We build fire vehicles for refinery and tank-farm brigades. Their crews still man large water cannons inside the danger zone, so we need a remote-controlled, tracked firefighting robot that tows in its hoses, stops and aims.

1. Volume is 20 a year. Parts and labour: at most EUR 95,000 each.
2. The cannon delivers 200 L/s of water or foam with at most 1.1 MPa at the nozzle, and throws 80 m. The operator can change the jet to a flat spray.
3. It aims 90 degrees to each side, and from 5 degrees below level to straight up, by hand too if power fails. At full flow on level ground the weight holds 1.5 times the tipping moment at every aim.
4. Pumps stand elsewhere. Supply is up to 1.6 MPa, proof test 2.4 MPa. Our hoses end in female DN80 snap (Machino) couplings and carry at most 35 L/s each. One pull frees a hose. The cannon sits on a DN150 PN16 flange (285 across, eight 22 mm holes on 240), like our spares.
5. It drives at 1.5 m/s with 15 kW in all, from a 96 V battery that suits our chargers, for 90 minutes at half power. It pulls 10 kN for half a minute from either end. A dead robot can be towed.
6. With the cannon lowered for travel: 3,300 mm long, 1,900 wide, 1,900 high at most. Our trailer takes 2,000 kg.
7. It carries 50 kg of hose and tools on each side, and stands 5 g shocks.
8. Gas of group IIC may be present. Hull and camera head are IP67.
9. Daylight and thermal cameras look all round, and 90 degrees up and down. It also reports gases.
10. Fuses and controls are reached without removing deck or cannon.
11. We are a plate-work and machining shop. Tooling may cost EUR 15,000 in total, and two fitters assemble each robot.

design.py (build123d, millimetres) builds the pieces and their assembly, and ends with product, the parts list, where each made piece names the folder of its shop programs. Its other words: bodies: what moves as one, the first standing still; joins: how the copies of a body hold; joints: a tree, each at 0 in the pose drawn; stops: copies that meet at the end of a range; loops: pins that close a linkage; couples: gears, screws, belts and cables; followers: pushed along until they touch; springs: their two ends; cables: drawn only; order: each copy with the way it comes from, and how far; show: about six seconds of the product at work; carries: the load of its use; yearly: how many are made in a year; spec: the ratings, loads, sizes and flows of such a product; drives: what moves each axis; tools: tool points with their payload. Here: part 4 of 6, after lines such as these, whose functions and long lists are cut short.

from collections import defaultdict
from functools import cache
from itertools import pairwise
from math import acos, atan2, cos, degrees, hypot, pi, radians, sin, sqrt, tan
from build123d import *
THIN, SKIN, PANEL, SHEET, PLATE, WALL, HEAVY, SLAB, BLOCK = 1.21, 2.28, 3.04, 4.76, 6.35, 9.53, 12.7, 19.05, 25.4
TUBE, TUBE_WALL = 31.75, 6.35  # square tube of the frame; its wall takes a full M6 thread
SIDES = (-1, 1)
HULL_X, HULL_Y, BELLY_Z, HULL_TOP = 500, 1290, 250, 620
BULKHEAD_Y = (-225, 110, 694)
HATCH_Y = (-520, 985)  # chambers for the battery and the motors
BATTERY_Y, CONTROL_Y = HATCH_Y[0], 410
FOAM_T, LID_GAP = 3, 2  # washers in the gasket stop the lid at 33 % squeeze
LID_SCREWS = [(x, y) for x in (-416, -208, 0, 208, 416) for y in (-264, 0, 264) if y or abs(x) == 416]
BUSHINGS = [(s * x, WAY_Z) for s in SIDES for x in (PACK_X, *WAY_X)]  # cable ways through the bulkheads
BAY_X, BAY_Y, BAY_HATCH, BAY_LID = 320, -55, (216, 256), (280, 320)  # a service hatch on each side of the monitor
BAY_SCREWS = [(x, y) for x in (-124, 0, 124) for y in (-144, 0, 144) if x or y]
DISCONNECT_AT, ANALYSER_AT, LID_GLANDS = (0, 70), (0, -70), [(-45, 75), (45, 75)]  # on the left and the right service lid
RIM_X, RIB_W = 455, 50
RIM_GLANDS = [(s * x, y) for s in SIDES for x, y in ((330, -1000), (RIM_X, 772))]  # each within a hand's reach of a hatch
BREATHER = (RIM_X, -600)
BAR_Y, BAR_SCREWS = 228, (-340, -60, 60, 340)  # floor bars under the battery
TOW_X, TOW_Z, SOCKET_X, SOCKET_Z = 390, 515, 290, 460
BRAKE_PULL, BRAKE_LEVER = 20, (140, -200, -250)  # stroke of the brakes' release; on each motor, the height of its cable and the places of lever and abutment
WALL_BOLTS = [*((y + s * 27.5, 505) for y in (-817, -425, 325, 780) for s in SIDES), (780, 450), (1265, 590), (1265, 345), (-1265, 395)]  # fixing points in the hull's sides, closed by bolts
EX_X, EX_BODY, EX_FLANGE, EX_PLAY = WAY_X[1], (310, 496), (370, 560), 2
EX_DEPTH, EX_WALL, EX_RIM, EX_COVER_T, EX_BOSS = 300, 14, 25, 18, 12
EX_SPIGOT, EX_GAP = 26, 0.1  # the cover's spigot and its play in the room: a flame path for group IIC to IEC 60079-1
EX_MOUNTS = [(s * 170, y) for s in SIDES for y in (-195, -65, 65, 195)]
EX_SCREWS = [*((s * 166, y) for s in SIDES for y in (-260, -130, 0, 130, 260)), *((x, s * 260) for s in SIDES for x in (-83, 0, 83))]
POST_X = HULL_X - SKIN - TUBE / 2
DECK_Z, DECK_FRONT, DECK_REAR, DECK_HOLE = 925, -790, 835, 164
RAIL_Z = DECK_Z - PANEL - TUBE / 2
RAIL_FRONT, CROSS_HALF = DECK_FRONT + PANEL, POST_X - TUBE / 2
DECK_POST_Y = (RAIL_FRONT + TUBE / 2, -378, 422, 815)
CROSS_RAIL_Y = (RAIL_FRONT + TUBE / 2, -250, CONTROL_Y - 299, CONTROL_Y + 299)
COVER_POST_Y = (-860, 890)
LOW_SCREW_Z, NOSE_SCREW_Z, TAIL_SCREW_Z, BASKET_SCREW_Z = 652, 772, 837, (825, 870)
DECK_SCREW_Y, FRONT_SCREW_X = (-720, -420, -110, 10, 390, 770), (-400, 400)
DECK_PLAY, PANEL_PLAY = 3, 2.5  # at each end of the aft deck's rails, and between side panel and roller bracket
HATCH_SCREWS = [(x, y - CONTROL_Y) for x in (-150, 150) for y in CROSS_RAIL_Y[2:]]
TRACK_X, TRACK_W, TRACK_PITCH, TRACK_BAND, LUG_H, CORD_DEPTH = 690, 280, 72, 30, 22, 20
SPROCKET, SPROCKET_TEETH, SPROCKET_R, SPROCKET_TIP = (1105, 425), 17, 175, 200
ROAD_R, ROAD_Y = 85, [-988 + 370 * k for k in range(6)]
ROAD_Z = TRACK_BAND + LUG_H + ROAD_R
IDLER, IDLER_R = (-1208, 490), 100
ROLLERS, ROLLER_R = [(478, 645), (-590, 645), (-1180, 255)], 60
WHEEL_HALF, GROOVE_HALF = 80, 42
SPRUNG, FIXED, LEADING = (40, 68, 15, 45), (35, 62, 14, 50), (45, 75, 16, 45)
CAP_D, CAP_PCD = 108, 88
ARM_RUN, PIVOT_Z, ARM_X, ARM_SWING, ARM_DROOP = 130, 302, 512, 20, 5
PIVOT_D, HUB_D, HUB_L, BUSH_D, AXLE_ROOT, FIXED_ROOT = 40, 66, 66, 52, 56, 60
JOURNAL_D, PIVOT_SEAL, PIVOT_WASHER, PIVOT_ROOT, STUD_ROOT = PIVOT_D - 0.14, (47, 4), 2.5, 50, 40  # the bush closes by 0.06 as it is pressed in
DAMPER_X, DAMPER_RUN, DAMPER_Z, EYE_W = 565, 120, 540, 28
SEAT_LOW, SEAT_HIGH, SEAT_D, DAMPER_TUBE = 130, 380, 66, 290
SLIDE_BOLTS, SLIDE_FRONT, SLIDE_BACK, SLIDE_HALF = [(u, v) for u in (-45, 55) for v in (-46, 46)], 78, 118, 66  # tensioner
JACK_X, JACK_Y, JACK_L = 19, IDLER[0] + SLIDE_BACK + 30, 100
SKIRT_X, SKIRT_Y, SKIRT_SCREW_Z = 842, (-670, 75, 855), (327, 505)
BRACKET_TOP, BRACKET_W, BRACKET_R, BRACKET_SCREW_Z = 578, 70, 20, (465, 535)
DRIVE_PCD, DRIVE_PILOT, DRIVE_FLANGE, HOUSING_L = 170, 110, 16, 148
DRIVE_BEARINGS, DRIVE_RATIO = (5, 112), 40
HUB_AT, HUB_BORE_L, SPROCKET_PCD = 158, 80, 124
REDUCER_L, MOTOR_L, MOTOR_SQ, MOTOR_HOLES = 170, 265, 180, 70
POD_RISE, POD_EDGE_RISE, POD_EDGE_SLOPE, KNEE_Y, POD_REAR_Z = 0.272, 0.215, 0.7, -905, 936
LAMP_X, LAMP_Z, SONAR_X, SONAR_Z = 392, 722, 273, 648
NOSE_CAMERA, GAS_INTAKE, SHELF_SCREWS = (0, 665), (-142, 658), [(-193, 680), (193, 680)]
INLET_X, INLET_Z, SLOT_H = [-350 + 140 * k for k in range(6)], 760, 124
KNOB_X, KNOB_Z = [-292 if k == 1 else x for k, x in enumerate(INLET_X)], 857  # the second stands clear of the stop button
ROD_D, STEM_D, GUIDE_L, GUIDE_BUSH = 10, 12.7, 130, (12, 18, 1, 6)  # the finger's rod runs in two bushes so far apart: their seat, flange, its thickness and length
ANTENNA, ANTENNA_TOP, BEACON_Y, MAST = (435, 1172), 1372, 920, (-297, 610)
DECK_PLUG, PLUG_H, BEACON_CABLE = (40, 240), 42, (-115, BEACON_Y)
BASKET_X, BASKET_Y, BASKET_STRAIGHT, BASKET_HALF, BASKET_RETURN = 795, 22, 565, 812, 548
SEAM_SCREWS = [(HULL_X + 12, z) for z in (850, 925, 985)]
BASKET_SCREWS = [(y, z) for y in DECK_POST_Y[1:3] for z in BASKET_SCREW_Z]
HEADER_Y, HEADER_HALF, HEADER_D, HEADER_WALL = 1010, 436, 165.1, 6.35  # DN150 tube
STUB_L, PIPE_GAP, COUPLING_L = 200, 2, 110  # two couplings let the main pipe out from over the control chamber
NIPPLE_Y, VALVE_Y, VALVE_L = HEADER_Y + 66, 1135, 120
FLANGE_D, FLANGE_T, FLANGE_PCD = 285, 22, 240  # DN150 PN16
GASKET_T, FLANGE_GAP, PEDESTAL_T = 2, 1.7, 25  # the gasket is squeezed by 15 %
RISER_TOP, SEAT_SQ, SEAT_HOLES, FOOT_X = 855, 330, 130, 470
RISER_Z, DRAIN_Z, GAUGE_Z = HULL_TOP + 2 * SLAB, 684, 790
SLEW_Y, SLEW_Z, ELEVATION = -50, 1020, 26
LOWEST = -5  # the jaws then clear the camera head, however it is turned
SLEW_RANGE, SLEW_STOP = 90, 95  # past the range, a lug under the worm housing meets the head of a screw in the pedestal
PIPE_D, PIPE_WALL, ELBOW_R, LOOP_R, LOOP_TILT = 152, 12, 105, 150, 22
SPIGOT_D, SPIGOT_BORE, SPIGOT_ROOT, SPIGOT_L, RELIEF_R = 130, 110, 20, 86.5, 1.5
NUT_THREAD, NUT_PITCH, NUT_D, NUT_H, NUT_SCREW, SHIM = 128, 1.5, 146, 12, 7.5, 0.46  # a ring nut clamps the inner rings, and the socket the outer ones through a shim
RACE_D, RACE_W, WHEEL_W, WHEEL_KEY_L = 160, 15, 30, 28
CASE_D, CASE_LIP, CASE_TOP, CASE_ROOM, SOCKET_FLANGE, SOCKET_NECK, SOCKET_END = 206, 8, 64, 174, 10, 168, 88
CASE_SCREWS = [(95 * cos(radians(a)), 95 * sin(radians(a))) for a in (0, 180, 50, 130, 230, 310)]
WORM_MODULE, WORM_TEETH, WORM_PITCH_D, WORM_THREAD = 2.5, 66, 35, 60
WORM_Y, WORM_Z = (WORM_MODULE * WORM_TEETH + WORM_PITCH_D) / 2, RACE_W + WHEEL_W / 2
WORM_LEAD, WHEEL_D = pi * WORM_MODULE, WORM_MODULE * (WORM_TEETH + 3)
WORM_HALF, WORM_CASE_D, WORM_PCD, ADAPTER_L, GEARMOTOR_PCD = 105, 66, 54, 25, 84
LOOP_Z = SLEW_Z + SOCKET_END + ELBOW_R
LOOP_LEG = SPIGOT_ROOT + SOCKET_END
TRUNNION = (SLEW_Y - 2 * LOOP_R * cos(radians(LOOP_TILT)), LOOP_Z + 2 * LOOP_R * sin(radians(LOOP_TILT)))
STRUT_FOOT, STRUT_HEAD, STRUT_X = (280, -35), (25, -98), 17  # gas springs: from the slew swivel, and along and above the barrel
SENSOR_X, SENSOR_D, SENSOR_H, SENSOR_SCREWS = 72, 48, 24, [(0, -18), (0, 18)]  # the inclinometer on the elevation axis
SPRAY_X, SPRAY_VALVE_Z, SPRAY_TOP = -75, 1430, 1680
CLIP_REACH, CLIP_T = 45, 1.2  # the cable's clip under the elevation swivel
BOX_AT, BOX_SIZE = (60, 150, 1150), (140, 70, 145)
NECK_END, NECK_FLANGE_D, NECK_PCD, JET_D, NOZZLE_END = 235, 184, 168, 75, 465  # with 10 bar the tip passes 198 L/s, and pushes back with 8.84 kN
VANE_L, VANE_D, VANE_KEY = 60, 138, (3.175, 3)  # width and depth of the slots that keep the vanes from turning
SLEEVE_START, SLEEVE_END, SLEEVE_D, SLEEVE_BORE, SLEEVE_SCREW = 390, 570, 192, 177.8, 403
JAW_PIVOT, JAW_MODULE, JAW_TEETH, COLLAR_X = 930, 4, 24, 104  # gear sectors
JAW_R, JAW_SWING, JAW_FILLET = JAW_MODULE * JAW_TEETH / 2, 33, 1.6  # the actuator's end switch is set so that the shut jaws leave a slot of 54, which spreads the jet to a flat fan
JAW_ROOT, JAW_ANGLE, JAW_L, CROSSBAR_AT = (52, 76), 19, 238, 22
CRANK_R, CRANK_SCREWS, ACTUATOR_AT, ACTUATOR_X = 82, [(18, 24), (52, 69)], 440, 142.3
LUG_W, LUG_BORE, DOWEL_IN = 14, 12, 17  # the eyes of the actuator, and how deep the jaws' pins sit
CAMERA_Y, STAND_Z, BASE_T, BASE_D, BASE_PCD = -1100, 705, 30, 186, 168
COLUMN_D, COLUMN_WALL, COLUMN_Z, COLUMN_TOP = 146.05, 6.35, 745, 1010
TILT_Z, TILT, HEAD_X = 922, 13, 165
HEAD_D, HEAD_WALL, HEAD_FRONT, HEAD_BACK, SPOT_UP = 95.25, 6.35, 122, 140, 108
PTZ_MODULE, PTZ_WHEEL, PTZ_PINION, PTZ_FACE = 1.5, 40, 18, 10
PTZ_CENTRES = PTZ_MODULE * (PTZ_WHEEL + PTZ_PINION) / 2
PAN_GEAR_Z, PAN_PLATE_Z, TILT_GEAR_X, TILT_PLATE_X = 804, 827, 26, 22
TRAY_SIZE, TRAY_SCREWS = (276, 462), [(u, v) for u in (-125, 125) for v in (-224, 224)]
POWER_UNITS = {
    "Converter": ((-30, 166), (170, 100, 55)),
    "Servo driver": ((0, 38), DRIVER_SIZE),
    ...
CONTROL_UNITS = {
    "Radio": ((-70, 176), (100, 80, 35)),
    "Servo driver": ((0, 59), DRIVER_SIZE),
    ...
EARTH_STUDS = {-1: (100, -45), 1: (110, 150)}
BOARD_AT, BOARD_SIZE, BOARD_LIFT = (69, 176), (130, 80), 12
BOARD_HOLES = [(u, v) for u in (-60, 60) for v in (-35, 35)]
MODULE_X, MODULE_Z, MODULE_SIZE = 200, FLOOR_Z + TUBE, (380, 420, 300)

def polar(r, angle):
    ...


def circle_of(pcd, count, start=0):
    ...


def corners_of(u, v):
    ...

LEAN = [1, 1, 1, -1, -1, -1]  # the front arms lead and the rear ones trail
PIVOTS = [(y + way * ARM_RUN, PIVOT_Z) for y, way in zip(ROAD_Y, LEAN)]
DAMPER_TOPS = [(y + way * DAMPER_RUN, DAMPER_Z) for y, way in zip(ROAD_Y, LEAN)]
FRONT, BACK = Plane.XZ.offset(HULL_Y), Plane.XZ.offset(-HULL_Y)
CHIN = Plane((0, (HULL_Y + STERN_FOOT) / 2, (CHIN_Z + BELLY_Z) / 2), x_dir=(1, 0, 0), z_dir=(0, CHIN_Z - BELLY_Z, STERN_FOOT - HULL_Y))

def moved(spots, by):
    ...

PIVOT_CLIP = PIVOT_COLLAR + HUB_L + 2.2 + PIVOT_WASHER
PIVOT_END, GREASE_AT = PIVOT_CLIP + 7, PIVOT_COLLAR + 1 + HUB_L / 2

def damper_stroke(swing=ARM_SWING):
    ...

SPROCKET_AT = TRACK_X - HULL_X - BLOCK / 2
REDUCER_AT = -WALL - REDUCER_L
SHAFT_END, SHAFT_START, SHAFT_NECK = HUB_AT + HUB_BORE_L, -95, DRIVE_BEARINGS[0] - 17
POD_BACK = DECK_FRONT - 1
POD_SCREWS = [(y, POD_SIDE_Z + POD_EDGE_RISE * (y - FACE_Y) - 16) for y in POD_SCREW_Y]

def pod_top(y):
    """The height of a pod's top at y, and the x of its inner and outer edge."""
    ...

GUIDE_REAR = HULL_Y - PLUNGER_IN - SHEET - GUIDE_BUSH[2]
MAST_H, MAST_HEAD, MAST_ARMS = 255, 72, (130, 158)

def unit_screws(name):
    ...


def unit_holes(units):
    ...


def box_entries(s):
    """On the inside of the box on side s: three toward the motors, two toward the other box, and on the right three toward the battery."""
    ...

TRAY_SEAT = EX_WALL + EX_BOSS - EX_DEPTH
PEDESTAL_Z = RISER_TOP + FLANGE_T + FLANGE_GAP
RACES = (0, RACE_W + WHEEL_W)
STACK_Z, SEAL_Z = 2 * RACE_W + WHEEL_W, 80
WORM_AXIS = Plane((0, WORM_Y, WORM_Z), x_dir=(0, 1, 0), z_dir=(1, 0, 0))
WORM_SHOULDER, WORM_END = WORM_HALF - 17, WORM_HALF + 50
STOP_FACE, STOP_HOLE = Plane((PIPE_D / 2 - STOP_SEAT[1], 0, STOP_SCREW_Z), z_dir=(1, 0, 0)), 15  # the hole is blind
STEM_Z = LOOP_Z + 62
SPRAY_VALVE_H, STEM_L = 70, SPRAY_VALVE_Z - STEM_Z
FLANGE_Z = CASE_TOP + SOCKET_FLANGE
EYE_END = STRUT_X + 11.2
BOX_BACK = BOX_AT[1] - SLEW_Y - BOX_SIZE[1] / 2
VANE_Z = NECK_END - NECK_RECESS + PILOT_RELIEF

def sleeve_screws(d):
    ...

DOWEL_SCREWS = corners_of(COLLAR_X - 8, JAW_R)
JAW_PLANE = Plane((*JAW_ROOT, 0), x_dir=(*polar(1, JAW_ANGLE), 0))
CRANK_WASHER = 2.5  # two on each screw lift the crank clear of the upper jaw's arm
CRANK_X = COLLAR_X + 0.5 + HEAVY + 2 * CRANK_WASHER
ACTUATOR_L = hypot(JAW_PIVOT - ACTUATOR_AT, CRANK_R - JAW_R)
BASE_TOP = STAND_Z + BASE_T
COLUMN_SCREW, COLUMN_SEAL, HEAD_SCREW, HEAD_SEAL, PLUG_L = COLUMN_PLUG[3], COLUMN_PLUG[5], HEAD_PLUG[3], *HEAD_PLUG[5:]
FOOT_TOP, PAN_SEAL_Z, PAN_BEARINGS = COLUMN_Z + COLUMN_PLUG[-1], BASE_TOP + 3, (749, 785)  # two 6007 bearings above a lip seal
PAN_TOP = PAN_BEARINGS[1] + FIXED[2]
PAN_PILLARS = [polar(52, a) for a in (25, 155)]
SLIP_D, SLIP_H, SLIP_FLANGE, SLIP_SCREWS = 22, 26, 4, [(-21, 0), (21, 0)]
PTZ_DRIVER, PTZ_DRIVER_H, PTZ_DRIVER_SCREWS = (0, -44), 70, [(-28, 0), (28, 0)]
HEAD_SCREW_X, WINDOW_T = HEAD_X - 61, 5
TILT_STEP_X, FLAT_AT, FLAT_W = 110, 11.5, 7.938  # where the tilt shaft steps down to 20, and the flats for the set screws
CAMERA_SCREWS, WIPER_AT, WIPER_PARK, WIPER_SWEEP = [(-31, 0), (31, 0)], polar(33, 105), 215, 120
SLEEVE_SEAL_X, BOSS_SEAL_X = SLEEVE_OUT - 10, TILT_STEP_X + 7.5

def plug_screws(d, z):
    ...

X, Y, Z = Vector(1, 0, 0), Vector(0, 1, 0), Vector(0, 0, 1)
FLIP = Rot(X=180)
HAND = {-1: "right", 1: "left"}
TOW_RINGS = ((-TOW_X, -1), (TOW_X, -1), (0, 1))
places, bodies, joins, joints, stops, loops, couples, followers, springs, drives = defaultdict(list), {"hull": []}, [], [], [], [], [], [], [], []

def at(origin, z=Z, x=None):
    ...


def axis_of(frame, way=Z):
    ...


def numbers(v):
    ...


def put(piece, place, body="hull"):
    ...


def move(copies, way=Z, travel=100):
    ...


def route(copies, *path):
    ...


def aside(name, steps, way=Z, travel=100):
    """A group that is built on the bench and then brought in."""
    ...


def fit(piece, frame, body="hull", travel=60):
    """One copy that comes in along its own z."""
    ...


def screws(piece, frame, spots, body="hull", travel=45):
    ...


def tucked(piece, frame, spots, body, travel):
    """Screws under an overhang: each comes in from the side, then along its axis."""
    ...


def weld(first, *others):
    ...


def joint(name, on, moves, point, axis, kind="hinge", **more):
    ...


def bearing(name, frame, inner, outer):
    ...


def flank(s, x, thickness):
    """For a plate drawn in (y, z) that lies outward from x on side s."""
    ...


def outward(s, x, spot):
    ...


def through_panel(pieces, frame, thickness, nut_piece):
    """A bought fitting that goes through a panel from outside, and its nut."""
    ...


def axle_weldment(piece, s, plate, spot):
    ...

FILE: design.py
def drive_steps(s):
    side = HAND[s]
    frame, still = at((s * HULL_X, *SPROCKET), s * X, Y), outward(s, HULL_X, SPROCKET)
    shaft_body, rotor_body, way = f"{side} sprocket", f"{side} rotor", s * X
    gearbox = [put("Reducer case", still), put("Reducer output", frame, shaft_body), put("Reducer input", frame, rotor_body)]
    motor = [put("Drive motor", still * Pos(Z=REDUCER_AT)), put("Drive rotor", frame * Pos(Z=REDUCER_AT), rotor_body)]
    races = [frame * Pos(Z=DRIVE_BEARINGS[0]), frame * Pos(Z=DRIVE_BEARINGS[1] + 23) * FLIP]
    cartridge = [fit("Drive housing", still), *(move([put("Taper cone", f, shaft_body), put("Taper cup", f)], -axis_of(f), 50) for f in races),
                 fit("Sprocket shaft", frame, shaft_body, 260), fit("Shaft nut", races[0] * FLIP, shaft_body, 110), fit("Shaft seal", still * Pos(Z=HOUSING_L - 11), travel=100)]
    steps = [move([put("Hex bolt M10x20", outward(s, HULL_X, spot)) for spot in WALL_BOLTS], way, 30)]
    steps += [route(gearbox, -130 * way, 450 * Z), *aside(f"{side} drive cartridge", cartridge, way, 110), screws("Cap screw M10x40", still * Pos(Z=DRIVE_FLANGE), circle_of(DRIVE_PCD, 8, 22.5)),
             route(motor, -60 * way, 450 * Z), route([put("Cap screw M12x35", still * Pos(*spot, REDUCER_AT - 16) * FLIP) for spot in corners_of(MOTOR_HOLES, MOTOR_HOLES)], -290 * way, 450 * Z),
             fit("Sprocket hub", frame, shaft_body, 95), fit("Hub washer", frame * Pos(Z=SHAFT_END + 1), shaft_body), fit("Hex bolt M16x35", frame * Pos(Z=SHAFT_END + 1 + WALL), shaft_body)]
    sprocket = put("Sprocket", frame * Pos(Z=SPROCKET_AT), shaft_body)
    steps += [move(sprocket, way, 90), screws("Cap screw M12x45", frame * Pos(Z=SPROCKET_AT + BLOCK), circle_of(SPROCKET_PCD, 6, 30), shaft_body, 55)]
    joins.append([f"Shaft seal-{(s + 3) // 2}", f"Drive housing-{(s + 3) // 2}", "press"])
    joint(f"{side} track", "hull", shaft_body, frame.position, X)
    joint(f"{side} rotor", "hull", rotor_body, frame.position, X)
    couples.append({"follows": f"{side} rotor", "drive": f"{side} track", "ratio": DRIVE_RATIO, "between": [gearbox[2], gearbox[1]], "unit": True})
    drives.append({"joint": f"{side} track", "by": motor, "rated": 900, "peak": 1800, "speed": 450, "brake": True})
    return steps


WHEELS = {"Road wheel": ("Road", "Wheel bearing", SPRUNG), "Track roller": ("Roller", "Roller bearing", FIXED), "Idler": ("Idler", "Idler bearing", LEADING)}


def wheel_steps(piece, name, s, spot, carrier):
    frame, number = outward(s, TRACK_X, spot), (s + 3) // 2
    kind, race, (*_, width, place) = WHEELS[piece]
    wheel, races = put(piece, frame, name), [bearing(race, frame * Pos(Z=z), carrier, name) for z in (-place - width, place)]
    seal = put(f"{kind} seal", frame * Pos(Z=4.5 - WHEEL_HALF), name)
    joins.extend([part, wheel, "press"] for part in (races[0][1], races[1][1], seal))
    bench = [move(wheel), move(races[0], -s * X, 45), move(seal, -s * X, 20), fit(f"{kind} spacer", frame * Pos(Z=-place), carrier, 140), move(races[1], s * X, 45)]
    joint(name, carrier, name, frame.position, X)
    couples.append({"follows": name, "drive": f"{HAND[s]} track", "between": [wheel, f"Sprocket-{number}"], "belt": f"Track-{number}"})
    return [*aside(name, bench, s * X, 170), fit(f"{kind} nut", frame * Pos(Z=place + width), carrier, 30), fit("Wheel cap", frame * Pos(Z=WHEEL_HALF - 4), name, 20),
            screws("Button screw M6x20", frame * Pos(Z=WHEEL_HALF + 4), circle_of(CAP_PCD, 5, 90), name, 25)]


def station_steps(s, k):
    arm, tube, rod, wheel = (f"{HAND[s]} {part} {k + 1}" for part in ("arm", "damper tube", "damper rod", "road wheel"))
    spot, way = (ROAD_Y[k], ROAD_Z), s * X
    frame = at((s * ARM_X, *PIVOTS[k]), way, Vector(0, *spot) - Vector(0, *PIVOTS[k]))
    plate, hub, axle, bush = put("Swing arm", frame, arm), put("Arm hub", frame * Pos(Z=-2), arm), put("Road axle", outward(s, TRACK_X, spot), arm), put("Arm bush", frame * Pos(Z=-3), arm)
    weld(plate, hub, axle)
    seals = [put("Pivot seal", frame * Pos(Z=z), arm) for z in (-3, HUB_L - 1 - PIVOT_SEAL[1])]
    joins.extend([[bush, hub, "press"], *([seal, bush, "press"] for seal in seals)])
    pin = outward(s, HULL_X, PIVOTS[k])
    low, high = Vector(s * DAMPER_X, *spot), Vector(s * DAMPER_X, *DAMPER_TOPS[k])
    strut = at(low, high - low, X)
    damper = [put("Damper tube", strut, tube), put("Damper rod", strut, rod), put("Damper spring", strut * Pos(Z=SEAT_LOW), tube)]
    clips = [put("Circlip 40", pin * Pos(Z=PIVOT_CLIP)), put("Circlip 48", outward(s, DAMPER_X + EYE_W / 2, spot), arm), put("Circlip 25", outward(s, DAMPER_X + EYE_W / 2, DAMPER_TOPS[k]))]
    joint(arm, "hull", arm, frame.position, -LEAN[k] * X, range=[-ARM_DROOP, ARM_SWING])
    joint(rod, "hull", rod, high, X)
    joint(tube, rod, tube, low, axis_of(strut), "slide", range=[round(damper_stroke(swing), 2) for swing in (-ARM_DROOP, ARM_SWING)])
    loops.append({"between": [tube, arm], "at": numbers(low), "axis": numbers(X)})
    stops.append({"joint": arm, "at": ARM_SWING, "between": damper[:2]})
    springs.append({"copy": damper[2], "from": [tube, numbers(low + axis_of(strut) * SEAT_LOW)], "to": [rod, numbers(low + axis_of(strut) * SEAT_HIGH)]})
    bench = [move(plate), move([hub, axle], way, 30), move(bush, way, 80), *(move(seal, side * way, 20) for side, seal in zip(SIDES, seals))]
    return [*aside(arm, bench, way, 90), fit("Pivot washer", pin * Pos(Z=PIVOT_CLIP - PIVOT_WASHER), travel=20), move(damper, way, 230), move(clips, way, 200),
            fit("Grease nipple", pin * Pos(Z=PIVOT_END), travel=15), *wheel_steps("Road wheel", wheel, s, spot, arm)]


def running_gear_steps(s):
    side, way = HAND[s], s * X
    steps = [step for k in range(len(ROAD_Y)) for step in station_steps(s, k)]
    slide, pad = put("Idler slide", flank(s, HULL_X, HEAVY) * Pos(*IDLER)), put("Jack pad", flank(s, HULL_X + HEAVY, HEAVY) * Pos(*IDLER))
    bench = axle_weldment("Idler axle", s, slide, IDLER)
    weld(pad, slide, *bench[1]["put"])
    # The slide is set by the jack screw within its slots and then bolted fast; it is drawn fixed, set for a new track
    steps += aside(f"{side} idler slide", [*bench, move(pad, Y, 20)], way, 30)
    for piece, x in (("Washer M10", HULL_X + HEAVY), ("Hex bolt M10x25", HULL_X + HEAVY + 2)):
        steps.append(move([put(piece, outward(s, x, spot)) for spot in moved(SLIDE_BOLTS, IDLER)], way, 30))
    jack = lambda y: at((s * (HULL_X + JACK_X), y, IDLER[1]), Y)
    steps += aside(f"{side} jack screw", [fit("Hex bolt M12x100", jack(IDLER[0] + SLIDE_BACK + JACK_L)), move(put("Nut M12", jack(JACK_Y + BLOCK / 2)), -Y, 65)], Y, 48)
    steps += wheel_steps("Idler", f"{side} idler", s, IDLER, "hull")
    for k, spot in enumerate(ROLLERS):
        steps += wheel_steps("Track roller", f"{side} roller {k + 1}", s, spot, "hull")
    return steps


def skirt_steps(s):
    # The track is endless: it is looped over the wheels with the idler's slide unbolted, and runs with them; here it is laid in place and stands
    steps = [{"put": [put("Track", Plane.YZ.offset(s * TRACK_X))], "in_place": "wound"}, *(route(put("Skirt bracket", at((s * HULL_X, y, 0), Z, -s * Y)), *[45 * Y] * (k == 1), 360 * s * X) for k, y in enumerate(SKIRT_Y))]
    steps.append(move([put("Cap screw M10x20", outward(s, HULL_X + WALL, (y, z))) for y in SKIRT_Y for z in BRACKET_SCREW_Z], s * X, 380))
    steps.append(move(put("Skirt", flank(s, SKIRT_X, PANEL)), s * X, 30))
    return steps + [move([put("Button screw M10x12", outward(s, SKIRT_X + PANEL, (y, z))) for y in SKIRT_Y for z in SKIRT_SCREW_Z], s * X, 25)]


def box_steps(s, name, units):
    frame = Pos(s * EX_X, CONTROL_Y, HULL_TOP)
    tray = frame * Pos(Z=TRAY_SEAT + SHEET)
    board, stud = tray * Pos(*BOARD_AT), tray * Pos(*EARTH_STUDS[s])
    bench = [fit(f"{name} tray", tray * Pos(Z=-SHEET)), *(fit(unit, tray * Pos(*spot)) for unit, (spot, _) in units.items()), screws("Cap screw M5x8", tray * Pos(Z=3), unit_holes(units)),
             fit("Washer M6", stud), fit("Cap screw M6x16", stud * Pos(Z=1.6)), fit("Lock nut M6", stud * Pos(Z=-SHEET) * FLIP)]
    if units is CONTROL_UNITS:
        bench += [screws("Board spacer", board, BOARD_HOLES), fit("Output board", board * Pos(Z=BOARD_LIFT)), screws("Cap screw M3x8", board * Pos(Z=BOARD_LIFT + 1.6), BOARD_HOLES)]
    bench = [fit(f"{name} box", frame), *aside(f"{name} tray", bench, Z, EX_DEPTH + 20), screws("Cap screw M6x12", tray, TRAY_SCREWS, travel=EX_DEPTH + 20),
             *(route(put("Line bushing", frame * entry.location), entry.z_dir * 30, 170 * Z) for entry in box_entries(s))]
    return [*aside(f"{name} box", bench, Z, EX_DEPTH + 20), screws("Cap screw M8x25", frame * Pos(Z=EX_RIM - 9), EX_MOUNTS)]


def electric_steps():
    steps = []
    for y, bulkhead in zip(BULKHEAD_Y, ("Bulkhead-1", "Bulkhead-2", "Bulkhead-3")):
        steps.append(screws("Bulkhead grommet", Plane.XZ.offset(-y).location, BUSHINGS, travel=15))
        joins.extend([grommet, bulkhead, "press"] for grommet in steps[-1]["put"])
    for k, (x, s) in enumerate(TOW_RINGS):
        frame, name = at((x, s * HULL_Y, TOW_Z), s * Y, -s * X), f"tow ring {k + 1}"
        steps += [move([put("Tow ring base", frame), put("Tow ring", frame * Pos(Z=28), name)], s * Y, 50)]
        joint(name, "hull", name, (frame * Pos(Z=28)).position, X, slack=True)
    for s, piece in zip(SIDES, ("Isolator", "Charging socket")):
        steps += through_panel([(piece, Pos())], at((s * SOCKET_X, HULL_Y, SOCKET_Z), Y), PLATE, "Socket nut")
    # The handle under the stern pulls both brakes open by Bowden cables, and a twist holds it so: a dead robot is then towed with about 3 kN
    release = [put("Brake release", CHIN), put("Brake handle", CHIN, "brake release")]
    steps += [move(release, CHIN.z_dir, 75), fit("Panel nut", CHIN.location * Pos(Z=-PLATE) * FLIP, travel=70)]
    joint("brake release", "hull", "brake release", CHIN.origin, CHIN.z_dir, "slide", range=[0, BRAKE_PULL], holds_by=release)
    for s in SIDES:
        frame = Pos(s * MODULE_X, BATTERY_Y, MODULE_Z)
        steps += [route(put("Battery module", frame), 345 * Z, 10 * Y, 320 * Z), screws("Cap screw M6x12", frame * Pos(Z=5), corners_of(BAR_SCREWS[-1] - MODULE_X, BAR_Y), travel=360)]
    steps += box_steps(-1, "Control", CONTROL_UNITS) + box_steps(1, "Power", POWER_UNITS)
    fittings = [*(("Cable gland", spot) for spot in RIM_GLANDS), ("Bulkhead plug", (0, CAMERA_Y)), ("Hull breather", BREATHER)]
    return steps + [route(put(piece, Pos(x, y, HULL_TOP)), 30 * Z, *[-x / 4 * X] * (abs(x) == RIM_X), 400 * Z) for piece, (x, y) in fittings]


def lid_steps():
    steps, lids = [], [(s * BAY_X, BAY_Y) for s in SIDES]
    patterns = (("Lid gasket", [(0, y) for y in HATCH_Y], LID_SCREWS), ("Service gasket", lids, BAY_SCREWS))
    holes = [hole for _, spots, pattern in patterns for spot in spots for hole in moved(pattern, spot)]
    steps += [*(screws(gasket, Pos(Z=HULL_TOP), spots) for gasket, spots, _ in patterns), screws("Washer M10", Pos(Z=HULL_TOP), holes), screws("Chamber lid", Pos(Z=HULL_TOP + LID_GAP), patterns[0][1])]
    right, left = (Pos(*spot, HULL_TOP + LID_GAP + PLATE) for spot in lids)
    bench = [fit("Gland lid", right * Pos(Z=-PLATE)), fit("Gas analyser", right * Pos(*ANALYSER_AT)), screws("Cap screw M5x8", right * Pos(*ANALYSER_AT, 3), unit_screws("Gas analyser"))]
    bench += [step for spot in LID_GLANDS for step in through_panel([("Cable gland", Pos())], right * Pos(*spot), PLATE, "Gland nut")]
    steps += aside("gland lid", bench)
    steps += aside("service lid", [fit("Service lid", left * Pos(Z=-PLATE)), *through_panel([("Service disconnect", Pos())], left * Pos(*DISCONNECT_AT), PLATE, "Socket nut")])
    heads = [put("Cap screw M8x20", Pos(*hole, HULL_TOP + LID_GAP + PLATE)) for hole in holes]
    return steps + [route(heads[:len(LID_SCREWS)], 45 * Z, -45 * Y, 300 * Z), move(heads[len(LID_SCREWS):], Z, 45)]


def hatch_steps():
    """They come last: only a hatch and a cover are taken off to reach the fuses or the controls."""
    steps, lift = [], 100
    for s in SIDES:
        rim, deck = (Pos(s * EX_X, CONTROL_Y, z) for z in (HULL_TOP + EX_RIM, DECK_Z))
        steps += [fit("Box cover", rim, travel=DECK_Z - HULL_TOP + lift - EX_RIM + EX_SPIGOT), screws("Cap screw M10x35", rim * Pos(Z=EX_COVER_T), EX_SCREWS, travel=DECK_Z - HULL_TOP + lift - EX_COVER_T)]
        steps += [fit("Deck hatch", deck, travel=lift)] if s > 0 else aside("mast hatch", [fit("Mast hatch", deck), *mast_steps()], Z, lift)
        steps.append(screws("Button screw M6x16", deck * Pos(Z=PANEL), HATCH_SCREWS, travel=lift))
    return steps


def mast_steps():
    mast = Pos(*MAST, DECK_Z + PANEL)
    lenses = [mast * at((*polar(MAST_ARMS[k % 2], 90 * k), MAST_H + 40), (*polar(1, 90 * k), 0)) for k in range(4)]
    return [move([put("Camera mast", mast), *(put("Mast lens", f) for f in lenses)]),
            screws("Button screw M6x20", mast * Pos(Z=6), corners_of(48, 68), travel=22), screws("Lock nut M6", mast * Pos(Z=-PANEL) * FLIP, corners_of(48, 68), travel=15)]


def waterway_steps():
    header, main = put("Header", Pos(0, HEADER_Y, INLET_Z)), put("Main pipe", at((0, SLEW_Y + STUB_L + PIPE_GAP, INLET_Z), Y))
    stubs = [put("Pipe stub", at((0, SLEW_Y, INLET_Z), X, Z)), put("Pipe stub", Pos(0, HEADER_Y, INLET_Z))]
    couplings = [put("Pipe coupling", at((0, y, INLET_Z), Y, -Z)) for y in (SLEW_Y + STUB_L + PIPE_GAP / 2, HEADER_Y - STUB_L - PIPE_GAP / 2)]
    joins.extend([coupling, pipe, "clamp"] for coupling, stub in zip(couplings, stubs) for pipe in (stub, main))
    ends = [put("Header end", flank(s, HEADER_HALF, HEAVY) * Pos(HEADER_Y, INLET_Z)) for s in SIDES]
    feet = [put("Header foot", at((s * FOOT_X, HEADER_Y, HULL_TOP), Z, s * X)) for s in SIDES]
    nipples = [put("Inlet nipple", at((x, NIPPLE_Y, INLET_Z), Y)) for x in INLET_X]
    base, riser, flange = (put(piece, Pos(0, SLEW_Y, z)) for piece, z in (("Riser base", RISER_Z - SLAB), ("Riser", RISER_Z), ("Riser flange", RISER_TOP)))
    weld(header, *ends, *nipples, stubs[1])
    weld(riser, base, flange, stubs[0])
    joins.extend([end, foot, "weld"] for end, foot in zip(ends, feet))
    rail = put("Release rail", Pos(Y=GUIDE_REAR))
    weld(rail, *ends)
    bench = [move(header), move(nipples, Y), *(move(end, s * X) for s, end in zip(SIDES, ends)), move(feet, -Z), move(stubs[1], -Y), move(rail)]
    for way, y in zip(SIDES, (GUIDE_REAR - GUIDE_L, GUIDE_REAR)):
        bench.append(move([put("Guide bush", at((x, y, KNOB_Z), way * Y)) for x in KNOB_X], way * Y, 10))
        joins.extend([bush, rail, "press"] for bush in bench[-1]["put"])
    return [*aside("riser", [move(riser), move(stubs[0], Y), move(base, -Z), move(flange)], Z, 400), screws("Hex bolt M16x35", Pos(0, SLEW_Y, RISER_Z), corners_of(SEAT_HOLES, SEAT_HOLES)),
            *(move(piece, Y, 70) for piece in (couplings[0], main, couplings[1])), {"group": "header", "steps": bench}, route("@header", 70 * Y, 400 * Z),
            screws("Cap screw M10x20", Pos(0, HEADER_Y, HULL_TOP + WALL), corners_of(FOOT_X, 70), travel=30),
            *(fit(piece, at((0, SLEW_Y - HEADER_D / 2, z), -Y)) for piece, z in (("Drain valve", DRAIN_Z), ("Pressure sensor", GAUGE_Z))), move([put("Check valve", at((x, VALVE_Y, INLET_Z), Y, Z)) for x in INLET_X], Y, 60),
            *(move([put("Hose inlet", frame), put("Push ring", frame, f"push ring {k}")], Y, 60) for k, x in enumerate(INLET_X, 1) for frame in [at((x, VALVE_Y + VALVE_L, INLET_Z), Y, X)])]


SLEW = at((0, SLEW_Y, SLEW_Z), Z, -X)
LIFT = at((-ELBOW_R - SPIGOT_ROOT, *TRUNNION), -X, -Y)
BARREL = at((0, *TRUNNION), (0, *polar(1, 180 - ELEVATION)), X)


def swivel_steps(name, frame, inner, ratio, clocking):
    """Everything on the spigot of the body inner; the housing and the worm belong to the turret."""
    worm_body, way, line = f"{name} worm", axis_of(frame), frame * WORM_AXIS.location
    along, far = axis_of(line), line * FLIP * Pos(Z=WORM_HALF)
    housing, races = put("Worm housing", frame, "turret"), [bearing("Swivel bearing", frame * Pos(Z=z), inner, "turret") for z in RACES]
    joins.append([races[0][1], housing, "press"])
    steps = [move(housing, way, 110), move(races[0], way, 100),
             route(put("Wheel key", frame * at((SPIGOT_D / 2 - 3.5, 0, WORM_Z), X, Z), inner), axis_of(frame, X) * 5, way * 80)]
    wheel, worm = put("Worm wheel", frame * Pos(Z=RACE_W), inner), put("Worm", line, worm_body)
    steps += [move(wheel, way, 80), move(races[1], way, 60), fit("Swivel nut", frame * Pos(Z=STACK_Z), inner, 30),
              fit("Set screw M4x8", frame * at((NUT_THREAD / 2 + 8, 0, STACK_Z + NUT_SCREW), X), inner, 40), fit("Swivel shim", frame * Pos(Z=STACK_Z), "turret", 30),
              fit("Swivel seal", frame * Pos(Z=SEAL_Z), inner, 20), {**move(worm, along, 270), "lead": WORM_LEAD, "at": numbers(line.position)}]
    steps += [move(bearing("Worm bearing", end * Pos(Z=WORM_SHOULDER), worm_body, "turret"), axis_of(end), 75) for end in (line, line * FLIP)]
    seat = line * Pos(Z=WORM_HALF + ADAPTER_L)
    gearmotor = [put("Axis gearmotor", seat * Rot(Z=clocking), "turret"), put("Gearmotor output", seat, worm_body)]
    steps += [fit("Worm cap", far, "turret"), screws("Cap screw M5x20", far * Pos(Z=8), circle_of(WORM_PCD, 4, 45), "turret", 25),
              fit("Handwheel", far * Pos(Z=24), worm_body, 35), fit("Wide washer M6", far * Pos(Z=50), worm_body, 10), fit("Cap screw M6x12", far * Pos(Z=51.6), worm_body, 20),
              fit("Motor adapter", line * Pos(Z=WORM_HALF), "turret"), screws("Cap screw M5x30", seat * Pos(Z=-6), circle_of(WORM_PCD, 4, 45), "turret"),
              move(gearmotor, along, 40), screws("Cap screw M5x16", seat * Pos(Z=7), circle_of(GEARMOTOR_PCD, 4), "turret", 250)]
    joint(worm_body, "turret", worm_body, line.position, along)
    couples.append({"follows": worm_body, "drive": name, "ratio": ratio, "between": [worm, wheel]})
    drives.append({"joint": name, "by": gearmotor, "rated": 280, "peak": 560, "speed": 6})
    return steps


def yoke_steps(name, s):
    frame = BARREL * at((0, s * JAW_R, JAW_PIVOT), -s * X, Z)
    plate, across, outer = frame * JAW_PLANE.location, axis_of(frame), axis_of(frame * JAW_PLANE.location, Y)
    arms = [put(piece, frame * Pos(Z=way * (COLLAR_X + 0.5 + HEAVY / 2)), name) for way, piece in zip(SIDES, ("Jaw arm", "Jaw drive arm"))]
    bar, jaw = put("Jaw crossbar", plate * Pos(CROSSBAR_AT, SLAB / 2), name), put("Jaw", plate, name)
    cheeks = [put("Jaw cheek", plate * Pos(25, -SHEET, way * 24) * Rot(Y=-way * 11), name) for way in SIDES]
    weld(bar, *arms, jaw)
    weld(jaw, *cheeks)
    joint(name, "barrel", name, frame.position, s * X, range=[0, JAW_SWING])
    steps = aside(name, [move(jaw), move(cheeks, -outer), move(bar, outer), *(move(arm, way * across) for way, arm in zip(SIDES, arms))], axis_of(frame, Y), 140)
    for way in SIDES:
        pin = put("Dowel 12x30", frame * at((0, 0, way * (COLLAR_X - DOWEL_IN)), way * Z), "barrel")
        joins.append([pin, "Muzzle collar-1", "press"])
        steps.append(move(pin, way * across, 40))
    return steps, arms, frame


def deflector_steps():
    upper, upper_arms, _ = yoke_steps("upper jaw", 1)
    lower, lower_arms, frame = yoke_steps("lower jaw", -1)
    couples.append({"follows": "upper jaw", "drive": "lower jaw", "ratio": 1, "between": [upper_arms[0], lower_arms[1]]})
    crank, pin = put("Jaw crank", frame * Pos(Z=CRANK_X + HEAVY / 2), "lower jaw"), put("Crank pin", frame * Pos(0, -CRANK_R), "lower jaw")
    joins.append([pin, crank, "press"])
    foot, head = (BARREL * Pos(ACTUATOR_X, 0, ACTUATOR_AT)).position, (frame * Pos(0, -CRANK_R, ACTUATOR_X)).position
    line = at(foot, head - foot, X)
    actuator = [put("Jaw actuator", line, "actuator case"), put("Actuator rod", line, "actuator rod")]
    joint("actuator pivot", "barrel", "actuator case", foot, X)
    joint("jaw actuator", "actuator case", "actuator rod", head, foot - head, "slide", range=[0, ACTUATOR_STROKE])
    loops.append({"between": ["actuator rod", "lower jaw"], "at": numbers(head), "axis": numbers(X)})
    drives.append({"joint": "jaw actuator", "by": actuator, "rated": 7000, "peak": 8000, "speed": 7})
    clips = [route(put("E-clip 8", at(point + (LUG_W / 2 + 0.22) * X, X, Y), body), -20 * Z) for point, body in ((foot, "barrel"), (head, "lower jaw"))]
    return [*upper, *lower, screws("Set screw M5x6", BARREL * Pos(Z=JAW_PIVOT + 12), DOWEL_SCREWS, "barrel", 10),
            *(screws("Washer M12", frame * Pos(Z=CRANK_X - k * CRANK_WASHER), CRANK_SCREWS, "lower jaw") for k in (2, 1)), *aside("crank", [move(crank), move(pin, -X, 40)], X, 30),
            screws("Cap screw M12x30", frame * Pos(Z=CRANK_X + HEAVY), CRANK_SCREWS, "lower jaw"), move(actuator, X, 40), *clips]


ACTUATOR_STROKE = round(ACTUATOR_L - hypot(JAW_PIVOT - ACTUATOR_AT - CRANK_R * sin(radians(JAW_SWING)), CRANK_R * cos(radians(JAW_SWING)) - JAW_R), 2)


def barrel_steps():
    ahead, up = axis_of(BARREL), axis_of(BARREL, Y)
    spigot, elbow = put("Swivel spigot", LIFT, "barrel"), put("Barrel elbow", BARREL * at((-ELBOW_R, 0, ELBOW_R), -Y, -Z), "barrel")
    neck, lug = put("Outlet neck", BARREL, "barrel"), put("Strut lug", BARREL * at((0, 0, 0), -X, Z), "barrel")
    pin = put("Eye pin", BARREL * at((0, *STRUT_HEAD[::-1]), X), "barrel")
    nose = BARREL * at((0, 0, 0), X, Z)
    stem = put("Sensor stem", nose, "barrel")
    weld(elbow, spigot, neck, stem)
    weld(neck, lug)
    joins.append([pin, lug, "press"])
    steps = [move(elbow), move(spigot, -X), move(neck, ahead), move(stem, X), move(lug, -up), move(pin, X),
             fit("Elevation sensor", nose * Pos(Z=SENSOR_X), "barrel"), screws("Cap screw M4x20", nose * Pos(Z=SENSOR_X + 12), SENSOR_SCREWS, "barrel")]
    vanes = [put(piece, BARREL * at((0, 0, VANE_Z + VANE_L / 2), way, along), "barrel") for piece, way, along in (("Keyed vane", -Y, X), ("Flow vane", -X, Y))]
    steps += aside("nozzle", [fit("Nozzle", BARREL, "barrel"), move(put("Nozzle seal", BARREL * Pos(Z=VANE_Z + 6.95), "barrel"), -ahead, 20),
                              *aside("vanes", [move(vanes[0]), move(vanes[1], ahead, 70)], -ahead, 70)], ahead, 30)
    weld(*vanes)
    steps += tucked("Cap screw M6x25", BARREL * Pos(Z=NECK_END + 12), circle_of(NECK_PCD, 8, 22.5), "barrel", 30) + swivel_steps("elevation", LIFT, "barrel", WORM_TEETH, -45)
    sleeve, tube, collar = put("Air sleeve", BARREL, "barrel"), put("Barrel", BARREL, "barrel"), put("Muzzle collar", BARREL * Pos(Z=JAW_PIVOT), "barrel")
    post, pin = (put(piece, BARREL * at((0, 0, ACTUATOR_AT), X), "barrel") for piece in ("Actuator post", "Post pin"))
    joins.append([pin, post, "press"])
    weld(tube, sleeve, collar)
    weld(sleeve, post)
    steps += aside("foam tube", [move(sleeve), move(tube, ahead), move(collar, ahead, 70), move(post, X), move(pin, -X, 80)], ahead, 90)
    return steps + [fit("Button screw M6x16", BARREL * plane.location, "barrel", 25) for plane in sleeve_screws(SLEEVE_D)] + deflector_steps()


def strut_steps():
    low, high = (SLEW * Pos(0, *STRUT_FOOT)).position, (BARREL * Pos(0, *STRUT_HEAD[::-1])).position
    lever = Vector(*STRUT_HEAD)
    length = lambda angle: (lever.rotate(Axis.Z, angle) - Vector(TRUNNION[0] - low.Y, low.Z - TRUNNION[1])).length - (high - low).length
    steps = []
    for s in SIDES:
        tube, rod, shift = f"{HAND[s]} gas spring", f"{HAND[s]} gas spring rod", s * STRUT_X * X
        steps.append(move([put("Gas spring tube", at(low + shift, high - low, X), tube), put("Gas spring rod", at(high + shift, high - low, X), rod)], s * X, 35))
        steps += [route(put("E-clip 8", at(point + s * (EYE_END + 0.05) * X, s * X, s * Y), body), -20 * Z) for point, body in ((low, "turret"), (high, "barrel"))]
        joint(tube, "turret", tube, low + shift, X)
        joint(rod, tube, rod, high + shift, high - low, "slide", range=[round(length(-90 - degrees(atan2(lever.Y, lever.X))) - 0.5, 1), round(length(90) + 0.5, 1)])
        loops.append({"between": [rod, "barrel"], "at": numbers(high + shift), "axis": numbers(X)})
    return steps

def monitor_steps():
    # From the riser's pressure and the hull's attitude the controller works out the jet's moment about the tracks, and keeps the aim where the weight holds 1.5 times that:
    # abeam on level ground, at 10 degrees or higher with 10 bar, and in the whole range up to 7.5 bar. It raises the barrel as the pressure grows, and sounds the beacon.
    joint("slew", "hull", "turret", SLEW.position, Z, range=[-SLEW_RANGE, SLEW_RANGE])
    joint("elevation", "turret", "barrel", BARREL.position, -X, range=[LOWEST - ELEVATION, 90 - ELEVATION])
    flange, neck = put("Pedestal flange", Pos(0, SLEW_Y, PEDESTAL_Z)), put("Pedestal", SLEW)
    weld(neck, flange)
    steps = [fit("Flange gasket", Pos(0, SLEW_Y, RISER_TOP + FLANGE_T)), *aside("pedestal", [move(flange), move(neck)]),
             # the nuts go in before the bolts, whose ends leave them no way in over the main pipe
             *(route([put("Nut M20", Pos(x, SLEW_Y + y, RISER_TOP) * FLIP) for x, y in circle_of(FLANGE_PCD, 8, 22.5) if s * x > 0], -5 * Z, 120 * s * X) for s in SIDES),
             *(screws(piece, Pos(0, SLEW_Y, PEDESTAL_Z + PEDESTAL_T + lift), circle_of(FLANGE_PCD, 8, 22.5), travel=85) for piece, lift in (("Washer M20", 0), ("Hex bolt M20x80", 3))),
             fit("Cap screw M10x12", SLEW * STOP_FACE.location, travel=30), *swivel_steps("slew", SLEW, "hull", -WORM_TEETH, 45)]
    low, high = put("Swivel socket", SLEW, "turret"), put("Swivel socket", LIFT, "turret")
    elbow, stem = put("Riser elbow", at((-ELBOW_R, SLEW_Y, SLEW_Z + SOCKET_END), -Y, X), "turret"), put("Spray stem", Pos(SPRAY_X, SLEW_Y, STEM_Z), "turret")
    back = Vector(0, *polar(1, -LOOP_TILT))
    loop = put("Loop bend", at(Vector(-ELBOW_R - LOOP_LEG, SLEW_Y, LOOP_Z) - back * LOOP_R, back.cross(-X), back), "turret")
    weld(elbow, low, loop, stem)
    weld(loop, high)
    steps += aside("loop", [move(elbow), move(low, -Z), move(loop, -X), move(high, X), move(stem)], Z, 60)
    foot, fin, pin = put("Strut foot", SLEW * Pos(Z=FLANGE_Z), "turret"), put("Strut fin", SLEW * Plane.YZ.location, "turret"), put("Eye pin", SLEW * at((0, *STRUT_FOOT), X), "turret")
    rear = Pos(0, SLEW_Y, SLEW_Z)
    shelf, plate = put("Box foot", rear * Pos(Z=FLANGE_Z), "turret"), put("Box plate", rear * Plane.XZ.offset(-BOX_BACK).location, "turret")
    weld(foot, fin)
    weld(shelf, plate)
    joins.append([pin, fin, "press"])
    box = at((BOX_AT[0], SLEW_Y + BOX_BACK, BOX_AT[2]), Y, X)
    steps += [*aside("strut bracket", [move(foot), move(fin), move(pin, X)], -Y, 60), *aside("box bracket", [move(shelf), move(plate, Y)], Y, 60)]
    for k, length, lift in ((0, 25, 0), (2, 35, WALL)):
        steps += tucked(f"Cap screw M8x{length}", SLEW * Pos(Z=FLANGE_Z + lift), CASE_SCREWS[k:k + 2], "turret", length + 2)
    steps.append(route([put("Cap screw M8x30", SLEW * Pos(*spot, FLANGE_Z + SHEET), "turret") for spot in CASE_SCREWS[4:]], 32 * Z, 30 * Y, 400 * Z))
    steps += [fit("Junction box", box, "turret"), screws("Cap screw M5x12", box * Pos(Z=7), corners_of(55, BOX_SIZE[2] / 2 - 14), "turret", 80)]
    rim = LIFT * Pos(Z=FLANGE_Z)
    steps += [*aside("barrel", barrel_steps(), X, 60), move(put("Cable clip", rim * Pos(*CASE_SCREWS[-1]), "turret"), -Z, 60),
              *tucked("Cap screw M8x25", rim, CASE_SCREWS[:-1], "turret", 27), *tucked("Cap screw M8x25", rim * Pos(Z=CLIP_T), CASE_SCREWS[-1:], "turret", 27), *strut_steps()]
    valve = Pos(SPRAY_X, SLEW_Y, SPRAY_VALVE_Z)
    return steps + [move([put(piece, valve, "turret") for piece in ("Spray valve", "Valve coil")], Z, 30), fit("Spray tube", valve * Pos(Z=SPRAY_VALVE_H), "turret"), fit("Spray head", valve * Pos(Z=SPRAY_VALVE_H + 72), "turret")]


def camera_motor(name, frame, plate):
    """A gearmotor on its plate, with the pinion; z runs along the shaft from the motor's face."""
    body = f"{name} pinion"
    motor = [put("Camera gearmotor", frame, "camera column"), put("Camera motor shaft", frame, body)]
    seat = frame * Pos(Z=26) * FLIP if name == "camera pan" else frame * Pos(Z=TILT_GEAR_X - TILT_PLATE_X + PANEL)
    pinion = put("Camera pinion", seat, body)
    joint(body, "camera column", body, frame.position, Z if name == "camera pan" else X)
    drives.append({"joint": name, "by": motor, "rated": 4, "peak": 8, "speed": 27})
    return [move(motor, -axis_of(frame), 30), screws("Cap screw M3x8", frame * Pos(Z=PANEL), [(s * 14, 0) for s in SIDES], "camera column", 12), move(pinion, axis_of(frame), 30),
            fit("Set screw M4x6", seat * at((8.5, 0, PTZ_FACE + 5), X), body, 10)], pinion


def wiper_steps(front):
    frame, ahead = front * Pos(*WIPER_AT) * Rot(Z=WIPER_PARK), axis_of(front)
    motor, arm = [put("Wiper motor", frame, "camera heads"), put("Wiper spindle", frame, "wiper")], [put(piece, frame, "wiper") for piece in ("Wiper", "Wiper blade")]
    joins.append([arm[0], motor[1], "press"])
    joint("wiper", "camera heads", "wiper", frame.position, ahead, range=[0, WIPER_SWEEP])
    drives.append({"joint": "wiper", "by": motor, "rated": 0.1, "peak": 0.2, "speed": 180})
    return [move(motor, -ahead, 100), move(arm, ahead, 15)]


def head_steps(s, kind):
    body, frame = "camera heads", at((s * HEAD_X, CAMERA_Y, TILT_Z), (0, *polar(1, 180 + TILT)), X)
    hub, ahead, front = at(frame.position, s * X, Z), axis_of(frame), frame * Pos(Z=HEAD_FRONT)
    tube, sleeve = put(f"{kind} head tube", frame, body), put("Head boss", hub, body)
    bezel, window = put(f"{kind} bezel", front, body), put(f"{kind} window", front, body)
    weld(tube, sleeve)
    joins.append([window, bezel, "glue"])
    back = frame * Pos(Z=-HEAD_BACK) * Rot(Y=180)
    seal = lambda plug: move(put("Head seal", plug * Pos(Z=-HEAD_SEAL), body), -axis_of(plug), 12)
    optics = [move(bezel), seal(front), move(window, -s * ahead, 40), move(put(f"{kind} camera", front, body), -ahead, 30),
              screws("Cap screw M3x8", front * Pos(Z=-17) * FLIP, CAMERA_SCREWS, body, 85), *(wiper_steps(front) if kind == "Day" else [])]
    lamp, up = frame * Pos(0, SPOT_UP, 20), axis_of(frame, Y)
    spot = [move([put("Spot lamp", lamp, body), put("Spot lens", lamp * Pos(Z=42), body)]), move(put("Thin nut M10x1", frame * at((0, HEAD_D / 2, 20), Y), body), -up, 20)]
    steps = [move(tube), move(sleeve, -s * X, 30), *aside(f"{kind} lamp", spot, up, 20),
             *aside(f"{kind} optics", optics, ahead, 100), *aside(f"{kind} back", [fit("Head back", back, body), seal(back)], -ahead, 30)]
    steps += [fit("Button screw M4x12", frame * plane.location, body, 15) for z in (HEAD_FRONT - HEAD_SCREW, HEAD_SCREW - HEAD_BACK) for plane in plug_screws(HEAD_D, z)]
    return [*aside(f"{kind} head", steps, s * X, 45), fit("Set screw M6x8", hub * at((FLAT_AT + 8, 0, HEAD_SCREW_X - HEAD_X), X), body, 12)]


def camera_steps():
    mast, column = Pos(Y=CAMERA_Y), "camera column"
    joint("camera pan", "hull", column, (0, CAMERA_Y, BASE_TOP), Z, range=[-180, 180])
    joint("camera tilt", column, "camera heads", (0, CAMERA_Y, TILT_Z), -X, range=[TILT - 90, TILT + 90])
    base, spindle = put("Camera base", mast * Pos(Z=STAND_Z)), put("Pan spindle", mast * Pos(Z=BASE_TOP))
    weld(spindle, base)
    plug, races = put("Column foot", mast, column), [bearing("Pan bearing", mast * Pos(Z=z), "hull", column) for z in PAN_BEARINGS]
    lip = put("Pan seal", mast * Pos(Z=PAN_SEAL_Z), column)
    joins.extend([part, plug, "press"] for part in (races[0][1], races[1][1], lip))
    foot = [move(plug), fit("Column seal", mast * Pos(Z=COLUMN_Z + COLUMN_SEAL), column, 45), *(move(race, s * Z, 35) for s, race in zip(SIDES, races)), move(lip, -Z, 20)]
    steps = [move(base), move(spindle), *aside("column foot", foot, Z, 100), fit("Circlip 35", mast * Pos(Z=PAN_TOP), travel=35)]
    gear = put("Camera gear", mast * Pos(Z=PAN_GEAR_Z))
    steps += [move(gear), fit("Set screw M5x8", mast * at((FLAT_AT + 8, 0, PAN_GEAR_Z + PTZ_FACE + 5), X), travel=12), screws("Motor pillar", mast * Pos(Z=FOOT_TOP), PAN_PILLARS, column)]
    plate = put("Pan motor plate", mast * Pos(0, PTZ_CENTRES, PAN_PLATE_Z), column)
    motor, pinion = camera_motor("camera pan", mast * Pos(0, PTZ_CENTRES, PAN_PLATE_Z + PANEL) * FLIP, plate)
    couples.append({"follows": "camera pan pinion", "drive": "camera pan", "ratio": PTZ_WHEEL / PTZ_PINION, "between": [pinion, gear]})
    plate_top = mast * Pos(Z=PAN_PLATE_Z + PANEL)
    slip_ring = [put("Slip ring case", plate_top, column), put("Slip ring rotor", plate_top)]  # the rotor's leads go down the spindle first, and get their plug under the base
    steps += [*aside("pan motor", [move(plate), *motor], Z, 40), screws("Cap screw M4x70", plate_top, PAN_PILLARS, column, 80),
              move(slip_ring, Z, 90), screws("Cap screw M3x8", plate_top * Pos(Z=SLIP_FLANGE), SLIP_SCREWS, column, 80),
              fit("Camera driver", mast * Pos(*PTZ_DRIVER, FOOT_TOP), column), screws("Button screw M4x12", mast * Pos(*PTZ_DRIVER, FOOT_TOP + 3), PTZ_DRIVER_SCREWS, column, 90)]
    trunnion = at((0, CAMERA_Y, TILT_Z), X, Y)
    tube, sleeves = put("Camera column", mast, column), [put("Tilt sleeve", at(trunnion.position, s * X), column) for s in SIDES]
    joins.extend([sleeve, tube, "press"] for sleeve in sleeves)
    steps += [move(tube, Z, 170), *(fit("Button screw M4x12", mast * plane.location, column, 15) for plane in plug_screws(COLUMN_D, COLUMN_Z + COLUMN_SCREW))]
    seat = at((TILT_GEAR_X, CAMERA_Y, TILT_Z), X, Z)
    gear = put("Camera gear", seat, "camera heads")
    shaft, grommet = put("Tilt shaft", trunnion, "camera heads"), put("Shaft grommet", trunnion * at((0, -6, 0), -Y), "camera heads")
    joins.append([grommet, shaft, "press"])
    steps += [move(gear, Z, 130), move(shaft, X, 230), move(grommet, -Z, 12), fit("Set screw M5x8", seat * at((FLAT_AT + 8, 0, PTZ_FACE + 5), X), "camera heads", 12)]
    for s, sleeve in zip(SIDES, sleeves):  # the shaft goes in bare; each O-ring then meets only the lead-in of its own bore
        seal = lambda piece, x: move(put(piece, trunnion * Pos(Z=s * x), "camera heads"), s * X, 50)
        steps += [seal("Spindle seal", SLEEVE_SEAL_X), move(sleeve, s * X, 75), seal("Boss seal", BOSS_SEAL_X)]
    face = trunnion * Pos(0, PTZ_CENTRES, TILT_PLATE_X - PANEL)
    cap, plate = put("Column cap", mast * Pos(Z=COLUMN_TOP), column), put("Tilt motor plate", face, column)
    weld(cap, plate)
    motor, pinion = camera_motor("camera tilt", face, plate)
    couples.append({"follows": "camera tilt pinion", "drive": "camera tilt", "ratio": PTZ_WHEEL / PTZ_PINION, "between": [pinion, gear]})
    steps += aside("column cap", [move(cap), move(plate, -Z), move(put("Column seal", mast * Pos(Z=COLUMN_TOP - COLUMN_SEAL), column), -Z, 70), *motor], Z, 80)
    steps += [fit("Button screw M4x12", mast * plane.location, column, 15) for plane in plug_screws(COLUMN_D, COLUMN_TOP - COLUMN_SCREW)]
    steps += head_steps(-1, "Day") + head_steps(1, "Thermal")
    return [*aside("camera head", steps, Z, 60), screws("Cap screw M6x30", mast * Pos(Z=BASE_TOP - 12), circle_of(BASE_PCD, 4, 45), travel=360)]


def deck_steps():
    low, cover = Pos(Z=DECK_Z - PANEL), "Button screw M6x12"
    aft, rails = put("Aft deck", low), [put("Deck rail", at((DECK_PLAY - CROSS_HALF, y, RAIL_Z), X, -Z)) for y in CROSS_RAIL_Y[2:]]
    weld(aft, *rails)
    steps = [move([put("Side panel", flank(s, HULL_X - SKIN, SKIN)) for s in SIDES], Z, 320), *(move([put(cover, outward(s, HULL_X, (y, LOW_SCREW_Z))) for y in DECK_POST_Y], s * X, 15) for s in SIDES)]
    bench = [move(aft), move(rails, -Z), *through_panel([("Bulkhead plug", Pos())], Pos(*DECK_PLUG, DECK_Z), PANEL, "Gland nut")]
    steps += [*basket_steps(-1), *basket_steps(1), *aside("aft deck", bench, Y, 1000)]
    steps += [move(put("Fore deck", low), -Y, 200), screws(cover, Pos(Z=DECK_Z), [(s * POST_X, y) for s in SIDES for y in DECK_SCREW_Y], travel=15),
              fit("Deck front", Plane.XZ.offset(-RAIL_FRONT).location, travel=20), screws(cover, Plane.XZ.offset(-DECK_FRONT).location, [(x, RAIL_Z) for x in FRONT_SCREW_X], travel=15)]
    seam, spots = Plane.XZ.offset(-DECK_FRONT).location, [(s * x, z) for s in SIDES for x, z in SEAM_SCREWS]
    return steps + [move([put("Seam strip", at((0, DECK_FRONT - SKIN / 2, 0), -s * Y, s * X)) for s in SIDES], -Y, 20), screws("Button screw M5x12", seam * Pos(Z=SKIN), spots, travel=15),
                    move([put("Lock nut M5", seam * Pos(*spot, -SKIN) * FLIP) for spot in spots], Y, 10)]


def basket_steps(s):
    frame = at((0, BASKET_Y, 0), Z, s * X)
    wall, floor = put("Basket wall", frame), put("Basket floor", frame)
    posts = [frame * Pos(Y=y - BASKET_Y) for y in DECK_POST_Y[1:3]]
    blocks, ribs = [put("Basket block", post * Pos(X=HULL_X + SKIN + HEAVY / 2)) for post in posts], [put("Basket rib", post * Plane.XZ.location) for post in posts]
    tab = put("Basket tab", flank(s, HULL_X, SKIN))
    weld(floor, wall, *blocks, *ribs)
    weld(wall, tab)
    joins.extend([rib, other, "weld"] for rib, block in zip(ribs, blocks) for other in (block, wall))
    return [*aside(f"{HAND[s]} basket", [move(wall), move(floor, -Z, 120), move(blocks, -Z), move(ribs, -Z), move(tab, Y)], s * X, 60),
            move([put("Cap screw M6x45", outward(s, POST_X - TUBE / 2, spot) * FLIP) for spot in BASKET_SCREWS], -s * X, 50)]


def nose_steps():
    front = FRONT.location
    face, tray, bracket = put("Nose face", front * Pos(Z=-SKIN)), put("Nose tray", Pos()), put("Nose camera bracket", front * Pos(Z=-SKIN - PANEL))
    pods, slope = [put("Right pod", Pos()), put("Left pod", Pos())], Vector(0, POD_BACK - KNEE_Y, POD_REAR_Z - pod_top(KNEE_Y)[0]).normalized()
    caps = [put("Pod cap", at(Vector(0, KNEE_Y, pod_top(KNEE_Y)[0]) - X.cross(slope) * SKIN / 2, s * X.cross(slope), s * X)) for s in SIDES]
    weld(face, *pods, tray)
    weld(tray, *pods)
    joins.extend([pod, cap, "weld"] for pod, cap in zip(pods, caps))
    bench = [move(face), move(pods, Y), move(tray, Y), move(caps), move(bracket, Y, 20), screws("Button screw M5x12", front, SHELF_SCREWS, travel=15),
             move([put("Lock nut M5", front * Pos(*spot, -SKIN - PANEL) * FLIP) for spot in SHELF_SCREWS], Y, 10)]
    for s in SIDES:
        bench += [move(put("Pod strip", flank(s, HULL_X - SKIN - PLATE, PLATE)), -s * X, 10), move([put("Button screw M6x10", outward(s, HULL_X, spot)) for spot in POD_SCREWS], s * X, 15)]
        bench += through_panel([("Headlight", Pos()), ("Lamp lens", Pos(Z=4))], front * Pos(s * LAMP_X, LAMP_Z), SKIN, "Headlight nut")
        bench += through_panel([("Sonar", Pos()), ("Sonar face", Pos())], front * Pos(s * SONAR_X, SONAR_Z), SKIN, "Sonar nut")
    bench += through_panel([("Nose camera", Pos())], front * Pos(*NOSE_CAMERA, -SKIN), PANEL, "Panel nut") + through_panel([("Gas intake", Pos())], front * Pos(*GAS_INTAKE), SKIN + PANEL, "Thin nut M12")
    return [{"group": "nose", "steps": bench}, route("@nose", -4 * Y, 260 * Z), screws("Button screw M6x12", front, [(s * POST_X, z) for s in SIDES for z in (LOW_SCREW_Z, NOSE_SCREW_Z)], travel=15),
            *(fit("Button screw M6x12", outward(s, HULL_X, (COVER_POST_Y[0], LOW_SCREW_Z)), travel=15) for s in SIDES)]
